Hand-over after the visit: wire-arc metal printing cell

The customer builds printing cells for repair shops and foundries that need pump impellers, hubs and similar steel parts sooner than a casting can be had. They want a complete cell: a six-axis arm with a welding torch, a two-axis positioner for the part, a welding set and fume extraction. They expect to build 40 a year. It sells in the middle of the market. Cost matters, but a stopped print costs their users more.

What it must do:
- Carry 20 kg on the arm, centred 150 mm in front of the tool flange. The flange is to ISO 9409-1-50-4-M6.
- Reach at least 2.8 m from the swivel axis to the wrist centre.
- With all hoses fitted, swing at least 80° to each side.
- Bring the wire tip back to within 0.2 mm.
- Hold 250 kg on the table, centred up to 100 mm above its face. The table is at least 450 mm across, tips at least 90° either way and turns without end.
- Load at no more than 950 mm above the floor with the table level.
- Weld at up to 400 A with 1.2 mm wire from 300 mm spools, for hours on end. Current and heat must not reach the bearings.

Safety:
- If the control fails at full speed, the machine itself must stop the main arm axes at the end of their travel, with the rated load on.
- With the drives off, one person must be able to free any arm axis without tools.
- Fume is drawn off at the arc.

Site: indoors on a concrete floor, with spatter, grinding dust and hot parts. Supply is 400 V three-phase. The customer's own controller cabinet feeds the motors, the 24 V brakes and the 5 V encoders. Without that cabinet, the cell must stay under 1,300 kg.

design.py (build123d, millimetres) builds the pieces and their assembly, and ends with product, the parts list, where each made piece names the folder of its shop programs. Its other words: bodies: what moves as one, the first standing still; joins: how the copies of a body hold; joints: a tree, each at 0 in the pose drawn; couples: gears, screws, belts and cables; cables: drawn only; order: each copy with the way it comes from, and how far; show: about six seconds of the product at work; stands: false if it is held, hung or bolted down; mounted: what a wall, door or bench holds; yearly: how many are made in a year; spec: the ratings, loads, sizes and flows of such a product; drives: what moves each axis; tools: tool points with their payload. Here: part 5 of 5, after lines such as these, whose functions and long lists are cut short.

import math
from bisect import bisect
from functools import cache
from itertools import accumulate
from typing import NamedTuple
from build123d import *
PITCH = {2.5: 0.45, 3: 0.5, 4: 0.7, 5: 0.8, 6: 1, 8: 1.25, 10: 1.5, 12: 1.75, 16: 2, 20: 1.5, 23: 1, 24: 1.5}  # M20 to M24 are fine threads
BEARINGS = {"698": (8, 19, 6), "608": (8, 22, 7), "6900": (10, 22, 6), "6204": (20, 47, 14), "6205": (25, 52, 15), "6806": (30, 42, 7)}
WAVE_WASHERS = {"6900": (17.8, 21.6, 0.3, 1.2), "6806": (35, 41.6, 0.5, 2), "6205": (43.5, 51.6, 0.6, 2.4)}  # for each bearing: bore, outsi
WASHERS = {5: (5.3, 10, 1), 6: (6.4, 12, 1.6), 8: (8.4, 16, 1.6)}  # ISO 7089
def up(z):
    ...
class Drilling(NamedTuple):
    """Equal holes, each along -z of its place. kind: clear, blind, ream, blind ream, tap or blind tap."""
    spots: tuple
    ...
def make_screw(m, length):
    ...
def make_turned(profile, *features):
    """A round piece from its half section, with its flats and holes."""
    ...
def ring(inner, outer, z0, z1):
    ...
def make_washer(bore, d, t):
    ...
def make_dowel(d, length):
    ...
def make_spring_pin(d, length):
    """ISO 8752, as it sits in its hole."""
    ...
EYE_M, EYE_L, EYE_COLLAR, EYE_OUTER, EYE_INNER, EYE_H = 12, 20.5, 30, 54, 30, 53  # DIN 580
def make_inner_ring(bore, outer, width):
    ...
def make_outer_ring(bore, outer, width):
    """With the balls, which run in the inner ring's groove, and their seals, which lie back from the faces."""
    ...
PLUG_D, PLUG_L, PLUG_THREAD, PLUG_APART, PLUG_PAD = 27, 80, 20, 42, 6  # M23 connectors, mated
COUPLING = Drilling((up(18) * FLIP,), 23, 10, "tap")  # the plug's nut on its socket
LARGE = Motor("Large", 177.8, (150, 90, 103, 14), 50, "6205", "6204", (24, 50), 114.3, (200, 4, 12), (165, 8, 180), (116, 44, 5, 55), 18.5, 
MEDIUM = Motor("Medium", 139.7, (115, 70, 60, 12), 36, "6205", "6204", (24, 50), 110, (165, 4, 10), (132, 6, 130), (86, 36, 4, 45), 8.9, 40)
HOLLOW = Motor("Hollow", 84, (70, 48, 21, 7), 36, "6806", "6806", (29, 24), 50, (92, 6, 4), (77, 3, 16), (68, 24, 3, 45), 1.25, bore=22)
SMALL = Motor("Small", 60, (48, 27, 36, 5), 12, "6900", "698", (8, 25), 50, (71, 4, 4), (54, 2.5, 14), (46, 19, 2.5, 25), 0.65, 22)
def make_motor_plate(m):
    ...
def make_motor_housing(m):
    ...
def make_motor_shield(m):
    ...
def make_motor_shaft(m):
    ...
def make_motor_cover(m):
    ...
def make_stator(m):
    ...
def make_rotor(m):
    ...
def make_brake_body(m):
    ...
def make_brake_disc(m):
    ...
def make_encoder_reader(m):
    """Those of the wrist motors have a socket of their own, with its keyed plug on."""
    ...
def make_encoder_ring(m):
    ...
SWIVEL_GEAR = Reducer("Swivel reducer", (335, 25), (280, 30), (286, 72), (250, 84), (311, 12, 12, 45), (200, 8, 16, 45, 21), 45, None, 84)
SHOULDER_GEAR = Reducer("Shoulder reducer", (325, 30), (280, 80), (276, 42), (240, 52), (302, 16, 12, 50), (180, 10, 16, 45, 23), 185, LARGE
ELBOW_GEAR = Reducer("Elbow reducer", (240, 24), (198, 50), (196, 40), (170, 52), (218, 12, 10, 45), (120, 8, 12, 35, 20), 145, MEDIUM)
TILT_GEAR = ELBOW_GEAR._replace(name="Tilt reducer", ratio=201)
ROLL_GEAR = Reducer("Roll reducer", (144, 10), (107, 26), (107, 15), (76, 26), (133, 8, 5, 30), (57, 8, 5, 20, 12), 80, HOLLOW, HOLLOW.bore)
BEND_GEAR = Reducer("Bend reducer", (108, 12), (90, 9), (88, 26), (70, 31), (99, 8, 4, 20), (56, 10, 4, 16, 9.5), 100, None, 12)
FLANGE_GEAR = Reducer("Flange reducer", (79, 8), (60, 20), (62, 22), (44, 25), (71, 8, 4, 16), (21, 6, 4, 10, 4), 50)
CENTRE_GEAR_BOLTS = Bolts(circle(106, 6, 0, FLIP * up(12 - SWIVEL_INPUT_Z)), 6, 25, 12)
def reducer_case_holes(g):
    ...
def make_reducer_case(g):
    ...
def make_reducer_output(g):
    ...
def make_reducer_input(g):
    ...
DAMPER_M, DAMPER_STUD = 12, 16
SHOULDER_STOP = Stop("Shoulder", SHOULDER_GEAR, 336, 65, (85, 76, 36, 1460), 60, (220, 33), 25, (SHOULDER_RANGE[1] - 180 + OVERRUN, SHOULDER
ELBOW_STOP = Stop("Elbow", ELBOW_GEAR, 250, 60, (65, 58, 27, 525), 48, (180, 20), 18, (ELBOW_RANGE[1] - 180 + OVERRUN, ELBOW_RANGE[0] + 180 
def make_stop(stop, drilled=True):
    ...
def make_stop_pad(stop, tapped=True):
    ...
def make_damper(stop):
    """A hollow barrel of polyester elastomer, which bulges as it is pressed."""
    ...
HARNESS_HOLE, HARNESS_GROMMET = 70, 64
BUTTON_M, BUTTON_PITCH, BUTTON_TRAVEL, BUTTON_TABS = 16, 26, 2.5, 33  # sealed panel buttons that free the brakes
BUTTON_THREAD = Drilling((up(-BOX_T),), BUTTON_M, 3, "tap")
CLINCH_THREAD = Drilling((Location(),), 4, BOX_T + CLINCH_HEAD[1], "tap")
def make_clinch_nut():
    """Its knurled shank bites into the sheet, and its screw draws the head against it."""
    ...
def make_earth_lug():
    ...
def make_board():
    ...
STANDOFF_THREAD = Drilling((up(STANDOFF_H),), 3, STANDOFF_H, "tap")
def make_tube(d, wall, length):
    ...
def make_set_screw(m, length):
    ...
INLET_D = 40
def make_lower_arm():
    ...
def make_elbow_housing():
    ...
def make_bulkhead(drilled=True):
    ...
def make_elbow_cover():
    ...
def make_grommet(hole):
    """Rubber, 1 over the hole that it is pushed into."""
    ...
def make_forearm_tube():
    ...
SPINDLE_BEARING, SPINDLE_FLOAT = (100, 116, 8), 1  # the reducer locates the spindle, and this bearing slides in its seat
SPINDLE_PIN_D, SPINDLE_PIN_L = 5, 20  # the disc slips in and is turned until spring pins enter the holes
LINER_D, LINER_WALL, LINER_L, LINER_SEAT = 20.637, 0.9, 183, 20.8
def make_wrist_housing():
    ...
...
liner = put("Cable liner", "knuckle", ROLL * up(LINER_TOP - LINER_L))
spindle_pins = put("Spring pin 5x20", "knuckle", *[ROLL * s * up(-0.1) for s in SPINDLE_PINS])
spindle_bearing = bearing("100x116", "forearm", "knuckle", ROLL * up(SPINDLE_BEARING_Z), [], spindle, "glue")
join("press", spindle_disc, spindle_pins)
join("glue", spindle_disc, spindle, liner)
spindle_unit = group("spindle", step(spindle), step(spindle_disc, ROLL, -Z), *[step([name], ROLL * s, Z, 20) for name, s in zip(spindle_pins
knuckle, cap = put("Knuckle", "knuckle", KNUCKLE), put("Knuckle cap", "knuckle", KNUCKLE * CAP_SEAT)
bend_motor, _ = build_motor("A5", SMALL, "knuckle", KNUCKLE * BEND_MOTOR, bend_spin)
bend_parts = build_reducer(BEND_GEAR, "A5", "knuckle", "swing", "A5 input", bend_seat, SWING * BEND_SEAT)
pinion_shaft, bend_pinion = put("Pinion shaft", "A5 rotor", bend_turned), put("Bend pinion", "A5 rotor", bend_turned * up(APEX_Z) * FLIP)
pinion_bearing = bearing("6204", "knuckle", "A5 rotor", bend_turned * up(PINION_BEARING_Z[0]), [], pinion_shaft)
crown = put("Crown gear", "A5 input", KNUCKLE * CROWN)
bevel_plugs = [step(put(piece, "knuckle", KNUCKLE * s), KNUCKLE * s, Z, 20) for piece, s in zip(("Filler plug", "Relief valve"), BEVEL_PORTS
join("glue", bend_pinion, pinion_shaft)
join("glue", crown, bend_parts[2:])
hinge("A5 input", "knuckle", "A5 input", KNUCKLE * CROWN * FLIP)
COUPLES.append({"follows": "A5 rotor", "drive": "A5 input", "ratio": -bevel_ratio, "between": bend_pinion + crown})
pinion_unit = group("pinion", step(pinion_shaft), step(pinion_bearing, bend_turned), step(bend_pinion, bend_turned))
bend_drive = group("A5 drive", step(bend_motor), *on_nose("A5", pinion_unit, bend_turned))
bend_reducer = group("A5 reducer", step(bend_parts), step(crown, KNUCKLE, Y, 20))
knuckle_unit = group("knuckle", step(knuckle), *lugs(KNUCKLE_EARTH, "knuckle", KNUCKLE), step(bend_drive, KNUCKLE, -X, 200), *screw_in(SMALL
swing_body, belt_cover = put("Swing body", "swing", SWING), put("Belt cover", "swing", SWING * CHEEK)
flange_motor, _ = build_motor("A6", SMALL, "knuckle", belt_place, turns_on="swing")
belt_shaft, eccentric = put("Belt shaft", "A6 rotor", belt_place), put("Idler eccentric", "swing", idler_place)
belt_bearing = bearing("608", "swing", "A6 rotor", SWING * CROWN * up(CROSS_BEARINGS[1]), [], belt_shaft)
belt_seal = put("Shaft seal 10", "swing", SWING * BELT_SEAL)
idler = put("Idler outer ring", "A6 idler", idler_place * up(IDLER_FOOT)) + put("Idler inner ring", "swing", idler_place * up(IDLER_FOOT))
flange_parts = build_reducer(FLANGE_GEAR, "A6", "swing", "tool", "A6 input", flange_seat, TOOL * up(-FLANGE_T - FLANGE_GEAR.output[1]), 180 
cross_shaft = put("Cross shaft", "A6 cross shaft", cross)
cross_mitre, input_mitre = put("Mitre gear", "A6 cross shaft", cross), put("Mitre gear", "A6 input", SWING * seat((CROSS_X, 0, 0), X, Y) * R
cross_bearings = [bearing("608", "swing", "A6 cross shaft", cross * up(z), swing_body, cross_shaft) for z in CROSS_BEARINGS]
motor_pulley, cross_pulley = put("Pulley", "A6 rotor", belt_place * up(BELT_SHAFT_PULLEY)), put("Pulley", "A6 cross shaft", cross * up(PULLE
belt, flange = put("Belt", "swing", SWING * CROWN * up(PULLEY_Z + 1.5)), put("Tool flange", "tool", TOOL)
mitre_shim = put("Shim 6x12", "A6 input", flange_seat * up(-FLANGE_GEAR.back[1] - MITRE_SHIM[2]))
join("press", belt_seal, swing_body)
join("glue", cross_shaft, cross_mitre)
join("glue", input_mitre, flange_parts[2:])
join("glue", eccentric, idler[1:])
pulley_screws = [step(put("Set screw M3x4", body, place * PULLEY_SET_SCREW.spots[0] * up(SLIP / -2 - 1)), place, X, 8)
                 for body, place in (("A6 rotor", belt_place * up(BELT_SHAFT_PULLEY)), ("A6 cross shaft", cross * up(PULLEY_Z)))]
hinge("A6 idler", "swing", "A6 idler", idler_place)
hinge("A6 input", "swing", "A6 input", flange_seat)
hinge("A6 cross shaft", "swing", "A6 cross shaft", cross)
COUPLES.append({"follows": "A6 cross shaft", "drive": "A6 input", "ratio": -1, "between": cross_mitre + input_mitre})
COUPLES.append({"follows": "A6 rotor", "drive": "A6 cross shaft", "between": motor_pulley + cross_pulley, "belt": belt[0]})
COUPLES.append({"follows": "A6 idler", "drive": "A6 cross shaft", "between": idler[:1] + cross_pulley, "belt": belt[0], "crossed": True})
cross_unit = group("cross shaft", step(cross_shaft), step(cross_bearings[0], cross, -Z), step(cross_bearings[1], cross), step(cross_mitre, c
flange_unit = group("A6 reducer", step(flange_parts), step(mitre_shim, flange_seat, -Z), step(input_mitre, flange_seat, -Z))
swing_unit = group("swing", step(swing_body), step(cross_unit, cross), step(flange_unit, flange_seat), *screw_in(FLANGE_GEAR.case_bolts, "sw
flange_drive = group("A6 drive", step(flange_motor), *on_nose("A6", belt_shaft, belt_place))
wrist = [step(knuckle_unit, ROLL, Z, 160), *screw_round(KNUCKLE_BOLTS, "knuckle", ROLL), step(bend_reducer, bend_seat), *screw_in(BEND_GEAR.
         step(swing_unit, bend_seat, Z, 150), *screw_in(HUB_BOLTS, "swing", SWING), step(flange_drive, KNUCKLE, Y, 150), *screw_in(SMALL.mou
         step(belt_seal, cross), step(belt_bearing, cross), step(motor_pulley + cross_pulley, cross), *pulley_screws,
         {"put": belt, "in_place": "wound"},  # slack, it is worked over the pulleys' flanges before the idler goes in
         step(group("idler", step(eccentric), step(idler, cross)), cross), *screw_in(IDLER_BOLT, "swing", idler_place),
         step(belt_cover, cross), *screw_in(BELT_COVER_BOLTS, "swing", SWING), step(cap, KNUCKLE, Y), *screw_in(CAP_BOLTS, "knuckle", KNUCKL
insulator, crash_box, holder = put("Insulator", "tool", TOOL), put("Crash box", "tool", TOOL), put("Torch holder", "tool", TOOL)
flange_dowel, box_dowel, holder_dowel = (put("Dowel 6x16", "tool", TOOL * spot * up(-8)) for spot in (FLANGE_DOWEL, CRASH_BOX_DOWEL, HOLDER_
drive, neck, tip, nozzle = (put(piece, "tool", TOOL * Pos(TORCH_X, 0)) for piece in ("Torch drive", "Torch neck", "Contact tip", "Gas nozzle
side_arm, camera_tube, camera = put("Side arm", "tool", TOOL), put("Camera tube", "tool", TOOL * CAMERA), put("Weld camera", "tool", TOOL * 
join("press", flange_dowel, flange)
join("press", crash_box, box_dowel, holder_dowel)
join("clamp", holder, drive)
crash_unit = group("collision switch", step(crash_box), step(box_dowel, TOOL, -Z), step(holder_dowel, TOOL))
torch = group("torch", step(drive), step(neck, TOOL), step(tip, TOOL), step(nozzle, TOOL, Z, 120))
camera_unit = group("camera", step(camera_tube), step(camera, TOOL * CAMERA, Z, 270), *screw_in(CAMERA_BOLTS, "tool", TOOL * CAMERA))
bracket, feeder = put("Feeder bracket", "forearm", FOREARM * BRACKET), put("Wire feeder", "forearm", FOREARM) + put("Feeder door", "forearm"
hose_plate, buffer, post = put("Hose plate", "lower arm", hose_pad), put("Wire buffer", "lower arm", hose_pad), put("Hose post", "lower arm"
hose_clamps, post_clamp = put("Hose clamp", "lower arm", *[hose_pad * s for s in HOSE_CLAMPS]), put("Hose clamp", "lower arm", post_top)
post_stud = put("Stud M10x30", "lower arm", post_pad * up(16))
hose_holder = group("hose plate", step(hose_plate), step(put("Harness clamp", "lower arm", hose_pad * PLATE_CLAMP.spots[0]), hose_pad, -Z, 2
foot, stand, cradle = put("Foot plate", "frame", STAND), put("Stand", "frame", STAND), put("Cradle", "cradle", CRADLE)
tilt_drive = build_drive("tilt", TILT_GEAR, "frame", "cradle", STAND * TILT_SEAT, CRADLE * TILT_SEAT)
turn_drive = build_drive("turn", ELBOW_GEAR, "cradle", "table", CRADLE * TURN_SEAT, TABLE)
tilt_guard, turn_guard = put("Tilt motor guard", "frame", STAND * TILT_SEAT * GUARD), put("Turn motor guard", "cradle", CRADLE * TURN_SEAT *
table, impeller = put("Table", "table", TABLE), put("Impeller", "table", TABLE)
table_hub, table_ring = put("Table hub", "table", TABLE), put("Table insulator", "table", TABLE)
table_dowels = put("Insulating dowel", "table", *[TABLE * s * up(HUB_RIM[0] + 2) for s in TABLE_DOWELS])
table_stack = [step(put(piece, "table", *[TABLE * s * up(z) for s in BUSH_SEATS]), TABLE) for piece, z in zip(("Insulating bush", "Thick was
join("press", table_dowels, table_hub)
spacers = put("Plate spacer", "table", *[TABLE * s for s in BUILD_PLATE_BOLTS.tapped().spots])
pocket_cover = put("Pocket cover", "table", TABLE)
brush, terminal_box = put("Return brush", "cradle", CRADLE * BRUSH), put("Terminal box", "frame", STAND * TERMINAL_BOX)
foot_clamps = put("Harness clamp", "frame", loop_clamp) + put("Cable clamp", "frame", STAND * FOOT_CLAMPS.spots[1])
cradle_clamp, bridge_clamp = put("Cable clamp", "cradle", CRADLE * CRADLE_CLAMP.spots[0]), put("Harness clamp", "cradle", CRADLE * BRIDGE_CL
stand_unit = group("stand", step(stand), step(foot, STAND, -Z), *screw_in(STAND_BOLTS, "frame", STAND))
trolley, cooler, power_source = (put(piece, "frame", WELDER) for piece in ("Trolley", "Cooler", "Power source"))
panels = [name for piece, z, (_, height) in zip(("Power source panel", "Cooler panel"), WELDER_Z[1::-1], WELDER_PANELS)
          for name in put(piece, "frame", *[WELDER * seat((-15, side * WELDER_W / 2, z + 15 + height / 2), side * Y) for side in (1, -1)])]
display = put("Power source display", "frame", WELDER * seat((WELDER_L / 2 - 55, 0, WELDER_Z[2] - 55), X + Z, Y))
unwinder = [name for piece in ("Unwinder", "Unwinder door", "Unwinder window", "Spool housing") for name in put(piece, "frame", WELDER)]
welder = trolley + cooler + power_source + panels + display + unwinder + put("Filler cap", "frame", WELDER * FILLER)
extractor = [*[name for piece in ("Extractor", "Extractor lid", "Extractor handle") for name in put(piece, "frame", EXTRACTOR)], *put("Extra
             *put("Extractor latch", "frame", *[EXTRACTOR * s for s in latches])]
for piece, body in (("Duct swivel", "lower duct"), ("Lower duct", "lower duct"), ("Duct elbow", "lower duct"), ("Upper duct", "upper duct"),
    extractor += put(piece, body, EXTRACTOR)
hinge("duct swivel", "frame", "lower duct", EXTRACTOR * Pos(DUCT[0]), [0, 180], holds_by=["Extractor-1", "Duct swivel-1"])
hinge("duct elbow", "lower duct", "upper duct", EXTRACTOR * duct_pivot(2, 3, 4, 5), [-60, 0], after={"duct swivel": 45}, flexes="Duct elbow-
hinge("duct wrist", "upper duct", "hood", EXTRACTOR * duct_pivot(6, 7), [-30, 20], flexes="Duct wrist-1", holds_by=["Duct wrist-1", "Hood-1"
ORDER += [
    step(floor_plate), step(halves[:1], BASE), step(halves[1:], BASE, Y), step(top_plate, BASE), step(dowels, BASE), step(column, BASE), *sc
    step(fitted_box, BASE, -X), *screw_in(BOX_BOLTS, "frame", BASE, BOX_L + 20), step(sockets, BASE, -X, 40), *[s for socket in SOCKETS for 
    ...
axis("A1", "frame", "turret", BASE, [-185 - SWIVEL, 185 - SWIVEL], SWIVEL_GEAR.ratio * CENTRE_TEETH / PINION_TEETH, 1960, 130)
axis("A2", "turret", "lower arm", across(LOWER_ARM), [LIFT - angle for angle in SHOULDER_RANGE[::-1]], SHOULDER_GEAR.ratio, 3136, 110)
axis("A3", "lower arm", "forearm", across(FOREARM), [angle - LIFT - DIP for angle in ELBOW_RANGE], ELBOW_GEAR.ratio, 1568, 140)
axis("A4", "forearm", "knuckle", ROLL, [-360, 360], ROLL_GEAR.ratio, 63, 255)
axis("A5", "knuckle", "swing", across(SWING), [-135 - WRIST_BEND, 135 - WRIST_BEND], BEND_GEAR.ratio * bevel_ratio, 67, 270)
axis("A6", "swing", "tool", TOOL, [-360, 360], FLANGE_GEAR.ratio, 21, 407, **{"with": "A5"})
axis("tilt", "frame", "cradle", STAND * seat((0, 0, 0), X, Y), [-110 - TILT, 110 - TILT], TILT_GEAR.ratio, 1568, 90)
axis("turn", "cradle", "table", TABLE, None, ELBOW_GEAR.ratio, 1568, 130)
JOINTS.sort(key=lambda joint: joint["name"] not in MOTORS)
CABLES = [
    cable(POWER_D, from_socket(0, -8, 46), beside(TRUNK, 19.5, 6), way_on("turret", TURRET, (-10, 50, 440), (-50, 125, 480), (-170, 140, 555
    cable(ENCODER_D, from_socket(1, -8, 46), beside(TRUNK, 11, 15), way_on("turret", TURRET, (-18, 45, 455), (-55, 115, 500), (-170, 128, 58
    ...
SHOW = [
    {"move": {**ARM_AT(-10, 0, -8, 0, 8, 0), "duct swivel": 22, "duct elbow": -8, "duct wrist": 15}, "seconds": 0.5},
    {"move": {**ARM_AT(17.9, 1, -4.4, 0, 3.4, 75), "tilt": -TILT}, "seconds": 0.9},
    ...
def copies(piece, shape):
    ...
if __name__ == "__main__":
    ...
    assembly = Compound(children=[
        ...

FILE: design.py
        *copies("Brake release board", make_board()),  # Brake release board
        *copies("Box grommet", make_grommet(HARNESS_GROMMET)),  # Box grommet
        *copies("Clinch nut", make_clinch_nut()),  # Clinch nut
        *copies("Earth lug", make_earth_lug()),  # Earth lug
        *copies("Shoulder reducer case", make_reducer_case(SHOULDER_GEAR)),  # Shoulder reducer case
        *copies("Shoulder reducer output", make_reducer_output(SHOULDER_GEAR)),  # Shoulder reducer output
        *copies("Shoulder reducer input", make_reducer_input(SHOULDER_GEAR)),  # Shoulder reducer input
        *copies("Medium motor housing", make_motor_housing(MEDIUM)),  # Medium motor housing
        *copies("Medium motor shield", make_motor_shield(MEDIUM)),  # Medium motor shield
        *copies("Medium motor stator", make_stator(MEDIUM)),  # Medium motor stator
        *copies("Medium motor shaft", make_motor_shaft(MEDIUM)),  # Medium motor shaft
        *copies("Medium motor rotor", make_rotor(MEDIUM)),  # Medium motor rotor
        *copies("Medium motor plate", make_motor_plate(MEDIUM)),  # Medium motor plate
        *copies("Medium motor brake disc", make_brake_disc(MEDIUM)),  # Medium motor brake disc
        *copies("Medium motor encoder ring", make_encoder_ring(MEDIUM)),  # Medium motor encoder ring
        *copies("Medium motor brake", make_brake_body(MEDIUM)),  # Medium motor brake
        *copies("Medium motor encoder", make_encoder_reader(MEDIUM)),  # Medium motor encoder
        *copies("Medium motor cover", make_motor_cover(MEDIUM)),  # Medium motor cover
        *copies("Elbow reducer case", make_reducer_case(ELBOW_GEAR)),  # Elbow reducer case
        *copies("Elbow reducer output", make_reducer_output(ELBOW_GEAR)),  # Elbow reducer output
        *copies("Elbow reducer input", make_reducer_input(ELBOW_GEAR)),  # Elbow reducer input
        *copies("Tilt reducer case", make_reducer_case(TILT_GEAR)),  # Tilt reducer case
        *copies("Tilt reducer output", make_reducer_output(TILT_GEAR)),  # Tilt reducer output
        *copies("Tilt reducer input", make_reducer_input(TILT_GEAR)),  # Tilt reducer input
        *copies("Shoulder stop", make_stop(SHOULDER_STOP)),  # Shoulder stop
        *copies("Elbow stop", make_stop(ELBOW_STOP)),  # Elbow stop
        *copies("Shoulder stop pad", make_stop_pad(SHOULDER_STOP)),  # Shoulder stop pad
        *copies("Elbow stop pad", make_stop_pad(ELBOW_STOP)),  # Elbow stop pad
        *copies("Shoulder damper", make_damper(SHOULDER_STOP)),  # Shoulder damper
        *copies("Elbow damper", make_damper(ELBOW_STOP)),  # Elbow damper
        *copies("Lower arm", make_lower_arm()),  # Lower arm
        *copies("Elbow housing", make_elbow_housing()),  # Elbow housing
        *copies("Elbow cover", make_elbow_cover()),  # Elbow cover
        *copies("Grommet", make_grommet(INLET_D)),  # Grommet
        *copies("Bulkhead", make_bulkhead()),  # Bulkhead
        *copies("Forearm tube", make_forearm_tube()),  # Forearm tube
        *copies("Wrist housing", make_wrist_housing()),  # Wrist housing
        *copies("Hollow motor housing", make_motor_housing(HOLLOW)),  # Hollow motor housing
        *copies("Hollow motor shield", make_motor_shield(HOLLOW)),  # Hollow motor shield
        *copies("Hollow motor stator", make_stator(HOLLOW)),  # Hollow motor stator
        *copies("Hollow motor shaft", make_motor_shaft(HOLLOW)),  # Hollow motor shaft
        *copies("Hollow motor rotor", make_rotor(HOLLOW)),  # Hollow motor rotor
        *copies("Hollow motor brake disc", make_brake_disc(HOLLOW)),  # Hollow motor brake disc
        *copies("Hollow motor encoder ring", make_encoder_ring(HOLLOW)),  # Hollow motor encoder ring
        *copies("Hollow motor brake", make_brake_body(HOLLOW)),  # Hollow motor brake
        *copies("Hollow motor encoder", make_encoder_reader(HOLLOW)),  # Hollow motor encoder
        *copies("Roll reducer case", make_reducer_case(ROLL_GEAR)),  # Roll reducer case
        *copies("Roll reducer output", make_reducer_output(ROLL_GEAR)),  # Roll reducer output
        *copies("Roll reducer input", make_reducer_input(ROLL_GEAR)),  # Roll reducer input
        *copies("Roll spindle", make_roll_spindle()),  # Roll spindle
        *copies("Spindle disc", make_spindle_disc()),  # Spindle disc
        *copies("Cable liner", make_tube(LINER_D, LINER_WALL, LINER_L)),  # Cable liner
        *copies("Liner guide", make_liner_guide()),  # Liner guide
        *copies("Spring pin 5x20", make_spring_pin(SPINDLE_PIN_D, SPINDLE_PIN_L)),  # Spring pin 5x20
        *copies("Knuckle", make_knuckle()),  # Knuckle
        *copies("Knuckle cap", make_knuckle_cap()),  # Knuckle cap
        *copies("Small motor housing", make_motor_housing(SMALL)),  # Small motor housing
        *copies("Small motor shield", make_motor_shield(SMALL)),  # Small motor shield
        *copies("Small motor stator", make_stator(SMALL)),  # Small motor stator
        *copies("Small motor shaft", make_motor_shaft(SMALL)),  # Small motor shaft
        *copies("Small motor rotor", make_rotor(SMALL)),  # Small motor rotor
        *copies("Small motor brake disc", make_brake_disc(SMALL)),  # Small motor brake disc
        *copies("Small motor encoder ring", make_encoder_ring(SMALL)),  # Small motor encoder ring
        *copies("Small motor brake", make_brake_body(SMALL)),  # Small motor brake
        *copies("Small motor encoder", make_encoder_reader(SMALL)),  # Small motor encoder
        *copies("Bend reducer case", make_reducer_case(BEND_GEAR)),  # Bend reducer case
        *copies("Bend reducer output", make_reducer_output(BEND_GEAR)),  # Bend reducer output
        *copies("Bend reducer input", make_reducer_input(BEND_GEAR)),  # Bend reducer input
        *copies("Pinion shaft", make_pinion_shaft()),  # Pinion shaft
        *copies("Bend pinion", make_bend_pinion()),  # Bend pinion
        *copies("Crown gear", make_crown_gear()),  # Crown gear
        *copies("Swing body", make_swing_body()),  # Swing body
        *copies("Belt cover", make_belt_cover()),  # Belt cover
        *copies("Flange reducer case", make_reducer_case(FLANGE_GEAR)),  # Flange reducer case
        *copies("Flange reducer output", make_reducer_output(FLANGE_GEAR)),  # Flange reducer output
        *copies("Flange reducer input", make_reducer_input(FLANGE_GEAR)),  # Flange reducer input
        *copies("Cross shaft", make_cross_shaft()),  # Cross shaft
        *copies("Mitre gear", make_mitre_gear()),  # Mitre gear
        *copies("Shim 6x12", make_washer(*MITRE_SHIM)),  # Shim 6x12
        *copies("Shim 8x14", make_washer(*NOSE_SHIM)),  # Shim 8x14
        *copies("Pulley", make_pulley()),  # Pulley
        *copies("Belt", make_belt()),  # Belt
        *copies("Belt shaft", make_belt_shaft()),  # Belt shaft
        *copies("Idler eccentric", make_idler_eccentric()),  # Idler eccentric
        *copies("Idler inner ring", make_inner_ring(*IDLER_BEARING)),  # Idler inner ring
        *copies("Idler outer ring", make_outer_ring(*IDLER_BEARING)),  # Idler outer ring
        *copies("Tool flange", make_tool_flange()),  # Tool flange
        *copies("Set screw M3x4", make_set_screw(3, 4)),  # Set screw M3x4
        *copies("Set screw M4x5", make_set_screw(4, 5)),  # Set screw M4x5
        *copies("Insulator", make_insulator()),  # Insulator
        *copies("Crash box", make_crash_box()),  # Crash box
        *copies("Torch holder", make_torch_holder()),  # Torch holder
        *copies("Torch drive", make_torch_drive()),  # Torch drive
        *copies("Torch neck", make_torch_neck()),  # Torch neck
        *copies("Contact tip", make_contact_tip()),  # Contact tip
        *copies("Gas nozzle", make_gas_nozzle()),  # Gas nozzle
        *copies("Side arm", make_side_arm()),  # Side arm
        *copies("Camera tube", make_camera_tube()),  # Camera tube
        *copies("Weld camera", make_camera()),  # Weld camera
        *copies("Feeder bracket", make_feeder_bracket()),  # Feeder bracket
        *copies("Wire feeder", make_wire_feeder()),  # Wire feeder
        *copies("Feeder door", make_feeder_door()),  # Feeder door
        *copies("Hose plate", make_hose_plate()),  # Hose plate
        *copies("Wire buffer", make_wire_buffer()),  # Wire buffer
        *copies("Hose post", make_hose_post()),  # Hose post
        *copies("Hose clamp", make_clamp(HOSE_D, HOSE_CLAMP_H)),  # Hose clamp
        *copies("Stud M10x30", make_turned(ring(0, 10, -30, 0))),  # Stud M10x30
        *copies("Foot plate", make_foot_plate()),  # Foot plate
        *copies("Stand", make_stand()),  # Stand
        *copies("Cradle", make_cradle()),  # Cradle
        *copies("Tilt motor guard", make_motor_guard(TILT_GUARD_L)),  # Tilt motor guard
        *copies("Turn motor guard", make_motor_guard(TURN_GUARD_L)),  # Turn motor guard
        *copies("Table", make_table()),  # Table
        *copies("Table hub", make_turned(HUB_PROFILE, *HUB_HOLES)),  # Table hub
        *copies("Table insulator", make_turned(RING_PROFILE, *RING_HOLES)),  # Table insulator
        *copies("Pocket cover", make_turned(POCKET_COVER_PROFILE, POCKET_COVER_BOLTS.clear())),  # Pocket cover
        *copies("Insulating dowel", make_dowel(*TABLE_DOWEL)),  # Insulating dowel
        *copies("Thick washer", make_washer(*THICK_WASHER)),  # Thick washer
        *copies("Spring washer", make_cone_washer(*CONE_WASHER)),  # Spring washer
        *copies("Insulating bush", make_insulating_bush()),  # Insulating bush
        *copies("Plate spacer", make_turned(SPACER_PROFILE)),  # Plate spacer
        *copies("Impeller", make_impeller()),  # Impeller
        *copies("Return brush", make_return_brush()),  # Return brush
        *copies("Terminal box", make_terminal_box()),  # Terminal box
        *copies("Cable clamp", make_clamp(CABLE_CLAMP_D, CABLE_CLAMP_H)),  # Cable clamp
        *copies("Harness clamp", make_clamp(HARNESS_D, HARNESS_CLAMP_H)),  # Harness clamp
        *copies("Trolley", make_trolley()),  # Trolley
        *copies("Cooler", make_welder_case(*WELDER_Z[:2], 0)),  # Cooler
        *copies("Power source", make_welder_case(*WELDER_Z[1:], 110)),  # Power source
        *copies("Power source panel", make_welder_panel(*WELDER_PANELS[0])),  # Power source panel
        *copies("Cooler panel", make_welder_panel(*WELDER_PANELS[1])),  # Cooler panel
        *copies("Filler cap", make_filler_cap()),  # Filler cap
        *copies("Power source display", make_welder_display()),  # Power source display
        *copies("Unwinder", make_unwinder()),  # Unwinder
        *copies("Unwinder door", make_unwinder_door()),  # Unwinder door
        *copies("Unwinder window", make_unwinder_window()),  # Unwinder window
        *copies("Spool housing", make_spool_housing()),  # Spool housing
        *copies("Extractor", make_extractor()),  # Extractor
        *copies("Extractor lid", make_extractor_lid()),  # Extractor lid
        *copies("Extractor handle", make_extractor_handle()),  # Extractor handle
        *copies("Extractor console", make_extractor_console()),  # Extractor console
        *copies("Extractor latch", make_extractor_latch()),  # Extractor latch
        *copies("Duct swivel", make_duct_joint(0, 1)),  # Duct swivel
        *copies("Lower duct", make_duct(1)),  # Lower duct
        *copies("Duct elbow", make_duct_joint(2, 3, 4, 5)),  # Duct elbow
        *copies("Upper duct", make_duct(5)),  # Upper duct
        *copies("Duct wrist", make_duct_joint(6, 7)),  # Duct wrist
        *copies("Hood", make_hood()),  # Hood
        *copies("Washer M8", make_washer(*WASHERS[8])),  # Washer M8
        *copies("Washer M6", make_washer(*WASHERS[6])),  # Washer M6
        *copies("Washer M5", make_washer(*WASHERS[5])),  # Washer M5
        *copies("Bearing 100x116 inner ring", make_inner_ring(*SPINDLE_BEARING)),  # Bearing 100x116 inner ring
        *copies("Bearing 100x116 outer ring", make_outer_ring(*SPINDLE_BEARING)),  # Bearing 100x116 outer ring
        *copies("Bearing 608 inner ring", make_inner_ring(*BEARINGS["608"])),  # Bearing 608 inner ring
        *copies("Bearing 608 outer ring", make_outer_ring(*BEARINGS["608"])),  # Bearing 608 outer ring
        *copies("Bearing 6204 inner ring", make_inner_ring(*BEARINGS["6204"])),  # Bearing 6204 inner ring
        *copies("Bearing 6204 outer ring", make_outer_ring(*BEARINGS["6204"])),  # Bearing 6204 outer ring
        *copies("Bearing 6205 inner ring", make_inner_ring(*BEARINGS["6205"])),  # Bearing 6205 inner ring
        *copies("Bearing 6205 outer ring", make_outer_ring(*BEARINGS["6205"])),  # Bearing 6205 outer ring
        *copies("Bearing 6806 inner ring", make_inner_ring(*BEARINGS["6806"])),  # Bearing 6806 inner ring
        *copies("Bearing 6806 outer ring", make_outer_ring(*BEARINGS["6806"])),  # Bearing 6806 outer ring
        *copies("Bearing 6900 inner ring", make_inner_ring(*BEARINGS["6900"])),  # Bearing 6900 inner ring
        *copies("Bearing 6900 outer ring", make_outer_ring(*BEARINGS["6900"])),  # Bearing 6900 outer ring
        *copies("Bearing 698 inner ring", make_inner_ring(*BEARINGS["698"])),  # Bearing 698 inner ring
        *copies("Bearing 698 outer ring", make_outer_ring(*BEARINGS["698"])),  # Bearing 698 outer ring
        *copies("Dowel 12x36", make_dowel(12, 36)),  # Dowel 12x36
        *copies("Dowel 6x16", make_dowel(6, 16)),  # Dowel 6x16
        *copies("Screw M2.5x8", make_screw(2.5, 8)),  # Screw M2.5x8
        *copies("Screw M2.5x14", make_screw(2.5, 14)),  # Screw M2.5x14
        *copies("Screw M2.5x25", make_screw(2.5, 25)),  # Screw M2.5x25
        *copies("Screw M3x6", make_screw(3, 6)),  # Screw M3x6
        *copies("Screw M3x16", make_screw(3, 16)),  # Screw M3x16
        *copies("Screw M3x45", make_screw(3, 45)),  # Screw M3x45
        *copies("Screw M4x8", make_screw(4, 8)),  # Screw M4x8
        *copies("Screw M4x10", make_screw(4, 10)),  # Screw M4x10
        *copies("Screw M4x12", make_screw(4, 12)),  # Screw M4x12
        *copies("Screw M4x14", make_screw(4, 14)),  # Screw M4x14
        *copies("Screw M4x16", make_screw(4, 16)),  # Screw M4x16
        *copies("Screw M4x20", make_screw(4, 20)),  # Screw M4x20
        *copies("Screw M4x25", make_screw(4, 25)),  # Screw M4x25
        *copies("Screw M4x45", make_screw(4, 45)),  # Screw M4x45
        *copies("Screw M5x20", make_screw(5, 20)),  # Screw M5x20
        *copies("Screw M5x25", make_screw(5, 25)),  # Screw M5x25
        *copies("Screw M5x30", make_screw(5, 30)),  # Screw M5x30

        *copies("Screw M5x55", make_screw(5, 55)),  # Screw M5x55
        *copies("Screw M6x14", make_screw(6, 14)),  # Screw M6x14
        *copies("Screw M6x16", make_screw(6, 16)),  # Screw M6x16
        *copies("Screw M6x20", make_screw(6, 20)),  # Screw M6x20
        *copies("Screw M6x25", make_screw(6, 25)),  # Screw M6x25
        *copies("Screw M6x130", make_screw(6, 130)),  # Screw M6x130
        *copies("Screw M8x16", make_screw(8, 16)),  # Screw M8x16
        *copies("Screw M8x25", make_screw(8, 25)),  # Screw M8x25
        *copies("Screw M8x35", make_screw(8, 35)),  # Screw M8x35
        *copies("Screw M8x180", make_screw(8, 180)),  # Screw M8x180
        *copies("Screw M10x25", make_screw(10, 25)),  # Screw M10x25
        *copies("Screw M10x40", make_screw(10, 40)),  # Screw M10x40
        *copies("Screw M10x45", make_screw(10, 45)),  # Screw M10x45
        *copies("Screw M10x60", make_screw(10, 60)),  # Screw M10x60
        *copies("Screw M12x25", make_screw(12, 25)),  # Screw M12x25
        *copies("Screw M12x35", make_screw(12, 35)),  # Screw M12x35
        *copies("Screw M12x40", make_screw(12, 40)),  # Screw M12x40
        *copies("Screw M12x45", make_screw(12, 45)),  # Screw M12x45
        *copies("Screw M12x55", make_screw(12, 55)),  # Screw M12x55
        *copies("Screw M12x65", make_screw(12, 65)),  # Screw M12x65
        *copies("Screw M16x45", make_screw(16, 45)),  # Screw M16x45
    ])


# ---------------------------------------------------------------- the pieces
BLACK, GREY = "#1b1b1d paint", "#4a4b4e paint"
IRON, CAST_ALU, ALU, STEEL, SHAFT_STEEL = "ductile iron", "aluminium A356", "aluminium 6061-T6", "mild steel S235", "alloy steel 42CrMo4"
SOCKET_THREADS = [(Location(), PLUG_THREAD, 8), (COUPLING.spots[0], COUPLING.d, COUPLING.depth)]
BUTTON = "panel push button 16 mm, momentary, flush, 3 A"
FEEDER = "four-roller MIG feeder for robots, 60 V 1.2 A"
WELDING_SET, EXTRACTION = "pulsed MIG power source 400 V 500 A with robot interface, cooler, unwinder and trolley", "mobile fume extractor 400 V 1.1 kW with 3 m arm and hood"


def made(material, finish, **more):
    return {"material": material, "finish": finish, **more}


def bought(name, material, finish, grams, *tapped, male=(), fine=0, **more):
    """tapped: its drillings with threads; male: (place, diameter, length) of its studs; fine: their pitch, if it isn't the usual one."""
    threads = [{"male": False, "d": h.d, "pitch": fine or PITCH[h.d], "from": point(s), "to": point(s, 0, 0, -h.depth)} for h in tapped for s in h.spots if "tap" in h.kind]
    threads += [{"male": True, "d": d, "pitch": fine or PITCH[d], "from": point(s), "to": point(s, 0, 0, -length)} for s, d, length in male]
    return {"bought": name, "material": material, "finish": finish, "grams": grams, **({"threads": threads} if threads else {}), **more}


def motor_pieces(m, grams, holds, amps):
    """grams: of stator, rotor, brake and encoder."""
    name, (d, _, stack, _) = f"{m.name} motor", m.stator
    kit = f"frameless servo motor {d} x {stack}, {m.torque} N m, 400 V {amps} A"
    brake, encoder = f"permanent-magnet holding brake {holds} N m, freed by 24 V, bore {m.tail}", f"multi-turn absolute encoder 5 V, bore {m.tail}"
    framed = {f"{name} plate": made(ALU, BLACK), f"{name} cover": made(CAST_ALU, BLACK)} if m.framed else {}
    return {f"{name} housing": made("aluminium 6063-T6" if m.framed else "aluminium 7075-T6", BLACK if m.framed else "aluminium"), f"{name} shield": made(ALU, BLACK if m.framed else "aluminium"),
            f"{name} shaft": made(SHAFT_STEEL, "bright steel"), **framed,
            f"{name} stator": bought(kit, "electrical steel", "copper", grams[0]), f"{name} rotor": bought(kit, "steel with magnets", "grey steel", grams[1]),
            f"{name} brake": bought(brake, "steel", "zinc steel", 0.9 * grams[2]), f"{name} brake disc": bought(brake, "steel", "blackened steel", 0.1 * grams[2]),
            f"{name} encoder": bought(encoder, "aluminium", "aluminium", 0.6 * grams[3]), f"{name} encoder ring": bought(encoder, "steel", "grey steel", 0.4 * grams[3])}


def reducer_pieces(g, kind, rated, grams):
    """grams: of case, output and input."""
    name = f"{kind}, {g.ratio} to 1, {rated} N m, with output bearing and seals, grease-filled"
    return {f"{g.name} case": bought(name, "alloy steel", "blackened steel", grams[0], *reducer_case_holes(g)),
            f"{g.name} output": bought(name, "bearing steel", "grey steel", grams[1], g.output_bolts.tapped()),
            f"{g.name} input": bought(name, "alloy steel", "bright steel", grams[2], *[CENTRE_GEAR_BOLTS.tapped()] * (g is SWIVEL_GEAR))}


PIECES = {
    "Floor plate": made(STEEL, BLACK), "Column half": made(STEEL, BLACK), "Top plate": made(STEEL, BLACK),
    "Base": made(IRON, BLACK), "Turret": made(IRON, BLACK), "Lower arm": made(IRON, BLACK),
    "Connector box": made("steel DC01", BLACK), "Box lid": made("steel DC01", BLACK), "Brake release board": made("FR4", "green"),
    "Box front plate": made(STEEL, BLACK), "Box socket plate": made(STEEL, BLACK), "Box rim": made(STEEL, BLACK),
    "Shoulder stop": made("structural steel S355", BLACK), "Elbow stop": made(STEEL, BLACK), "Shoulder stop pad": made(STEEL, BLACK), "Elbow stop pad": made(STEEL, BLACK),
    "Cable sleeve": made("steel C45", "blackened steel"), "Centre gear": made(SHAFT_STEEL, "bright steel"), "Swivel pinion": made(SHAFT_STEEL, "bright steel"),
    "Elbow housing": made(CAST_ALU, BLACK), "Elbow cover": made(CAST_ALU, BLACK), "Forearm tube": made(CAST_ALU, BLACK), "Bulkhead": made(ALU, "aluminium"),
    "Wrist housing": made(ALU, BLACK), "Roll spindle": made(ALU, BLACK), "Spindle disc": made(ALU, "aluminium"), "Cable liner": made("stainless steel 304", "stainless steel"),
    "Knuckle": made(CAST_ALU, BLACK), "Knuckle cap": made(ALU, BLACK), "Pinion shaft": made(SHAFT_STEEL, "bright steel"),
    "Liner guide": made("PA12", "#2c2c2e plastic"), "Belt shaft": made(SHAFT_STEEL, "bright steel"), "Idler eccentric": made(SHAFT_STEEL, "bright steel"),
    "Swing body": made(CAST_ALU, BLACK), "Belt cover": made("PA12", "#2c2c2e plastic"), "Cross shaft": made(SHAFT_STEEL, "bright steel"), "Tool flange": made(SHAFT_STEEL, "blackened steel"),
    "Insulator": made("phenolic laminate", "black plastic"), "Torch holder": made(ALU, "#2c2c2e paint"), "Camera tube": made("aluminium 6063-T6", "#b4b0a4 paint"),
    "Feeder bracket": made("steel DC01", "#9a9b98 paint"), "Hose plate": made(ALU, GREY), "Hose post": made(ALU, "aluminium"),
    "Foot plate": made(STEEL, BLACK), "Stand": made(IRON, GREY), "Cradle": made(IRON, GREY), "Tilt motor guard": made(CAST_ALU, "#55565a paint"), "Turn motor guard": made(CAST_ALU, "#55565a paint"),
    "Table": made(STEEL, "blackened steel"), "Table hub": made(STEEL, "blackened steel"), "Table insulator": made("phenolic laminate", "black plastic"), "Pocket cover": made("phenolic laminate", "black plastic"), "Plate spacer": made("stainless steel 304", "stainless steel"),
    **motor_pieces(LARGE, (9250, 3300, 2900, 200), 42, 12), **motor_pieces(MEDIUM, (3400, 1250, 1300, 180), 20, 6),
    **motor_pieces(HOLLOW, (490, 105, 480, 70), 4.5, 1.5), **motor_pieces(SMALL, (360, 116, 190, 35), 1.4, 1),
    **reducer_pieces(SWIVEL_GEAR, "hollow cycloidal reducer size 200", 1960, (20000, 22000, 4500)), **reducer_pieces(SHOULDER_GEAR, "cycloidal reducer size 320", 3136, (30000, 21000, 850)),
    **reducer_pieces(ELBOW_GEAR, "cycloidal reducer size 160", 1568, (12000, 10000, 500)), **reducer_pieces(ROLL_GEAR, "hollow strain wave reducer size 25", 63, (1500, 950, 90)),
    **reducer_pieces(TILT_GEAR, "cycloidal reducer size 160", 1568, (12000, 10000, 500)),
    **reducer_pieces(BEND_GEAR, "short hollow strain wave reducer size 25", 67, (750, 950, 120)), **reducer_pieces(FLANGE_GEAR, "strain wave reducer size 17, shaft input", 21, (430, 320, 33)),
    **{f"Bearing {code} {part} ring": {"bought": f"BEARING {code}"} for code in BEARINGS if code != "6806" for part in ("outer", "inner")},
    **{f"Bearing 6806 {part} ring": bought("deep groove ball bearing 6806, 30 x 42 x 7, sealed, 4.5 kN", "bearing steel", "ground steel", grams) for part, grams in (("outer", 16), ("inner", 9))},
    **{f"Wave washer {code}": bought(f"wave spring washer for bearing {code}, {d} x {bore} x {t}, {newtons} N", "spring steel", "bright steel", grams, flexible=True)
       for (code, (bore, d, t, _)), newtons, grams in zip(WAVE_WASHERS.items(), (30, 75, 100), (0.3, 1.6, 2.9))},
    **{f"Shim {bore}x{d}": bought(f"shim ring {bore} x {d} x {t}, steel, DIN 988", "steel", "bright steel", 0.5) for bore, d, t in (NOSE_SHIM, MITRE_SHIM)},
    **{f"Bearing 100x116 {part} ring": bought("thin section bearing 100 x 116 x 8, four-point, sealed, 9.4 kN", "bearing steel", "ground steel", 65) for part in ("outer", "inner")},
    **{f"Idler {part} ring": bought("double row ball bearing 3901, 12 x 24 x 10, sealed", "bearing steel", "ground steel", grams) for part, grams in (("outer", 12), ("inner", 6))},
    **{name: {"bought": f"ISO4762 {name.split()[1]}", "finish": "blackened steel"} for name in PLACES if name.startswith("Screw")},
    **{name: {"bought": f"ISO2338 {name.split()[1]}"} for name in PLACES if name.startswith("Dowel")},
    **{name: {"bought": f"ISO7089 {name.split()[1]}"} for name in PLACES if name.startswith("Washer")},
    "Set screw M3x4": {"bought": "ISO4026 M3x4"}, "Set screw M4x5": {"bought": "ISO4026 M4x5"}, "Set screw M5x6": {"bought": "ISO4026 M5x6"}, "Stud M10x30": {"bought": "ROD M10x30"},
    "Spring pin 5x20": bought("slotted spring pin ISO 8752 5 x 20, heavy duty, 17.54 kN", "spring steel", "blackened steel", 2),
    "Eye bolt": bought("eye bolt DIN580 M12, 340 kg, steel C15E, zinc-plated", "steel", "blackened steel", 180, male=[(Location(), EYE_M, EYE_L)]),
    **{f"{stop.name} damper": bought("profile damper {} x {}, stroke {}, {} J, with M12 stud".format(*stop.damper), "TPE", "black rubber", grams, male=[(Location(), DAMPER_M, DAMPER_STUD)])
       for stop, grams in ((SHOULDER_STOP, 285), (ELBOW_STOP, 155))},
    "Key": bought("parallel key DIN6885 A 8 x 7 x 28, steel C45", "steel C45", "bright steel", 12),
    "Shaft seal 25": bought("rotary shaft seal 25 x 40 x 7, type A, nbr", "rubber", "black rubber", 12),
    "Shaft seal 10": bought("rotary shaft seal 10 x 22 x 7, type A, fkm", "rubber FKM", "black rubber", 4),
    "Relief valve": bought("grease relief valve M10, opens at 0.07 bar", "brass", "brass", 9, male=[(Location(), 10, 10)]),
    "Filler plug": bought("flush screw plug M10 with thread sealant", "steel", "zinc steel", 5, male=[(Location(), 10, 10)]),
    "Button body": bought(BUTTON, "stainless steel 304", "stainless steel", 13.7, male=[(Location(), BUTTON_M, 15)], fine=1),
    "Button": bought(BUTTON, "stainless steel 304", "stainless steel", 2.3), "Button nut": bought(BUTTON, "nickel brass", "nickel", 2.4, BUTTON_THREAD, fine=1),
    "Power socket": bought("M23 power socket, keyed, 6 pins, 600 V 28 A", "zinc", "nickel", 50, male=SOCKET_THREADS),
    "Encoder socket": bought("M23 signal socket, keyed, 12 pins", "zinc", "nickel", 50, male=SOCKET_THREADS),
    "Power plug": bought("M23 power plug, keyed, 6 pins, 600 V 28 A", "zinc", "nickel", 110, COUPLING),
    "Encoder plug": bought("M23 signal plug, keyed, 12 pins", "zinc", "nickel", 100, COUPLING),
    "Wrist motor plug": bought("low servo motor socket with keyed plug, 6 pins, 600 V 5 A", "PA6-GF30", "black plastic", 5),
    "Base socket": bought("modular rectangular socket size 24B with flange seal, 6 modules of 3 to 17 pins, 690 V, to 40 A", "aluminium", GREY, 380),
    "Lid gasket": bought("self-adhesive EPDM strip 14 x 2", "rubber", "black rubber", 25),
    "Sleeve grommet": bought("rubber grommet 70 x 61", "rubber", "black rubber", 34),
    "Insulating bush": bought("flanged insulating bush for M12, 16 x 18, flange 41, glass epoxy G-11", "glass epoxy laminate", "#b9b27c plastic", 8),
    "Insulating dowel": bought("insulating dowel pin 16 x 32, glass epoxy G-11, ground", "glass epoxy laminate", "#b9b27c plastic", 12),
    "Thick washer": bought("hardened washer DIN 6340 for M12, 13 x 35 x 5", "steel", "blackened steel", 32),
    "Spring washer": bought("conical spring washer DIN 6796 for M12, 13 x 29 x 3", "spring steel", "blackened steel", 12),
    "Harness clamp": bought("cable clamp 27 mm with rubber insert and M10 stud", "PA6-GF30", "black plastic", 50, male=[(Location(), 10, HOSE_CLAMP_STUD)]),
    "Standoff": bought("hexagon standoff M3 x 10", "brass", "brass", 2, STANDOFF_THREAD),
    "Sleeve seal": bought("rotary shaft seal 76.2 x 101.6 x 9.5, type A, nbr", "rubber", "black rubber", 50),
    "Clinch nut": bought("knurled press-in nut M4 for sheet", "steel", "zinc steel", 1, CLINCH_THREAD),
    "Earth lug": bought("earth ring terminal M4, 2.5 mm2, toothed", "copper", "tin", 1),
    "Box grommet": bought("rubber grommet 64 x 55", "rubber", "black rubber", 30),

    "Cable clamp": bought("cable clamp 17 mm with M10 stud", "PA6-GF30", "black plastic", 35, male=[(Location(), 10, HOSE_CLAMP_STUD)]),
    "Grease plug": bought("screw plug M10 with sealing ring", "steel", "zinc steel", 11, male=[(Location(), 10, 10)]),
    "Grommet": bought("rubber grommet 40 x 31", "rubber", "black rubber", 18),
    "Bend pinion": bought("bevel pinion module 1.5, 16 teeth, hardened", "alloy steel", "bright steel", 28),
    "Crown gear": bought("bevel gear module 1.5, 24 teeth, hardened", "alloy steel", "bright steel", 42),
    "Mitre gear": bought("mitre gear module 1, 18 teeth, hardened", "alloy steel", "bright steel", 11),
    "Pulley": bought("short-hub timing pulley HTD 3M, 30 teeth, 9 mm belt, D-bore 8", "aluminium", "aluminium", 20, PULLEY_SET_SCREW),
    "Belt": bought("timing belt round-tooth 3 mm, 9 wide, endless, 246 long, 82 teeth", "rubber", "black rubber", 4, flexible=True),
    "Crash box": bought("torch collision switch 24 V", "aluminium", "#8c8c88 paint", 950, CRASH_BOX_BOLTS.tapped(), HOLDER_BOLTS.tapped()),
    "Torch drive": bought("push-pull torch drive 60 V, 500 A", "PA6-GF30", "#38393b plastic", 1700, NECK_THREAD),
    "Torch neck": bought("water-cooled straight torch neck 500 A", "stainless steel", "#a8a08c paint", 620, Drilling((up(NOZZLE_Z + 68),), 6, 10, "tap"),
                         male=[(NECK_THREAD.spots[0], NECK_D, NECK_THREAD.depth), (NOZZLE_THREAD.spots[0], NOZZLE_THREAD.d, NOZZLE_THREAD.depth)]),
    "Contact tip": bought("contact tip M6 for 1.2 mm wire", "copper", "copper", 14, male=[(up(NOZZLE_Z + 68), 6, 10)]),
    "Gas nozzle": bought("gas nozzle, 16 mm bore", "copper", "copper", 190, NOZZLE_THREAD),
    "Side arm": bought("articulated arm with central locking knob, M8", "steel", "#4a4b4e paint", 750, male=[(s, STUD_M, STUD_L) for s in (SIDE_ARM_FOOT, CAMERA * CAMERA_STUD)]),
    "Weld camera": bought("weld camera with lens, 24 V 5 W", "aluminium", "black paint", 420, CAMERA_BOLTS.tapped(), CAMERA_THREAD),
    "Wire feeder": bought(FEEDER, "PA6-GF30", "#38393b plastic", 4700, FEEDER_BOLTS.tapped()),
    "Feeder door": bought(FEEDER, "PC", "#8f1d1a plastic", 300),
    "Wire buffer": bought("wire buffer with position sensor, 24 V", "PA6-GF30", "#c8241e plastic", 1100),
    "Hose clamp": bought("conduit holder 42 mm with M10 stud", "PA6-GF30", "black plastic", 70, male=[(Location(), 10, HOSE_CLAMP_STUD)]),
    "Return brush": bought("welding current return brush 500 A with sprung, insulated holder", "brass", "brass", 1100),
    "Terminal box": bought("terminal box IP65 with a plug for motors and brakes, 12 pins, 600 V 15 A, and a data plug, 17 pins", "aluminium", GREY, 700),
    "Impeller": bought("printed steel impeller on its build plate, the work", STEEL, "#4d4132 paint", 42000, prop=True),
    **{name: bought(WELDING_SET, "steel", finish, grams) for name, finish, grams in (
        ("Trolley", BLACK, 24000), ("Cooler", "#c8241e paint", 15000), ("Power source", "#c8241e paint", 37000), ("Power source panel", "#38393b paint", 500),
        ("Power source display", "#8e99a4 plastic", 400), ("Unwinder", "#232426 paint", 9000), ("Unwinder door", "#b3201c plastic", 300), ("Spool housing", "#4e5355 plastic", 16500),
        ("Cooler panel", "#38393b paint", 300), ("Filler cap", "black plastic", 30), ("Unwinder window", "#77797b plastic", 100))},
    **{name: bought(EXTRACTION, "steel", finish, grams) for name, finish, grams in (
        ("Extractor", "#14588f paint", 68000), ("Extractor lid", "#6c6a62 paint", 5000), ("Duct swivel", "black plastic", 3500), ("Lower duct", "#14588f paint", 2600),
        ("Duct elbow", "black plastic", 2400), ("Upper duct", "#2a6cae paint", 1800), ("Duct wrist", "black plastic", 1200), ("Hood", "#38393b paint", 1400),
        ("Extractor handle", BLACK, 900), ("Extractor console", "#8c8c88 paint", 400), ("Extractor latch", "zinc steel", 80))},
}
for name, entry in PIECES.items():
    if "bought" not in entry:
        entry["folder"] = name.lower().replace(" ", "_")

product = {
    "name": "Wire-arc metal printing cell: six-axis arm, 20 kg, with two-axis positioner",
    "yearly": 40,
    "pieces": PIECES,
    "bodies": BODIES,
    "joins": JOINS,
    "joints": JOINTS,
    "couples": COUPLES,
    "drives": DRIVES,
    "tools": [{"on": "Tool flange-1", "at": point(TOOL), "payload_kg": 20}, {"on": "Table-1", "at": point(TABLE, 0, 0, TABLE_TOP), "payload_kg": 250}],
    "order": ORDER,
    "cables": CABLES,
    "show": SHOW,
    "stands": False,
    "mounted": floor_plate + foot + trolley + extractor[:1],  # two are anchored; welder and extractor only stand on braked wheels, and tip past 14 and 13 degrees
    "spec": {"grams": 1130000,  # an estimate: arm with its tooling 480 kg, pedestal 150, positioner with the work 310, welder and extractor 190
             "volts": 400, "mates": [["Tool flange-1", "PCD 50"]],
             "flows": [{"of": "air", "in": point(EXTRACTOR * along(len(DUCT) - 2)[0], 0, 0, 200), "out": point(EXTRACTOR * Pos(DUCT[0]), 0, 0, 40), "bore": 150}]},
}
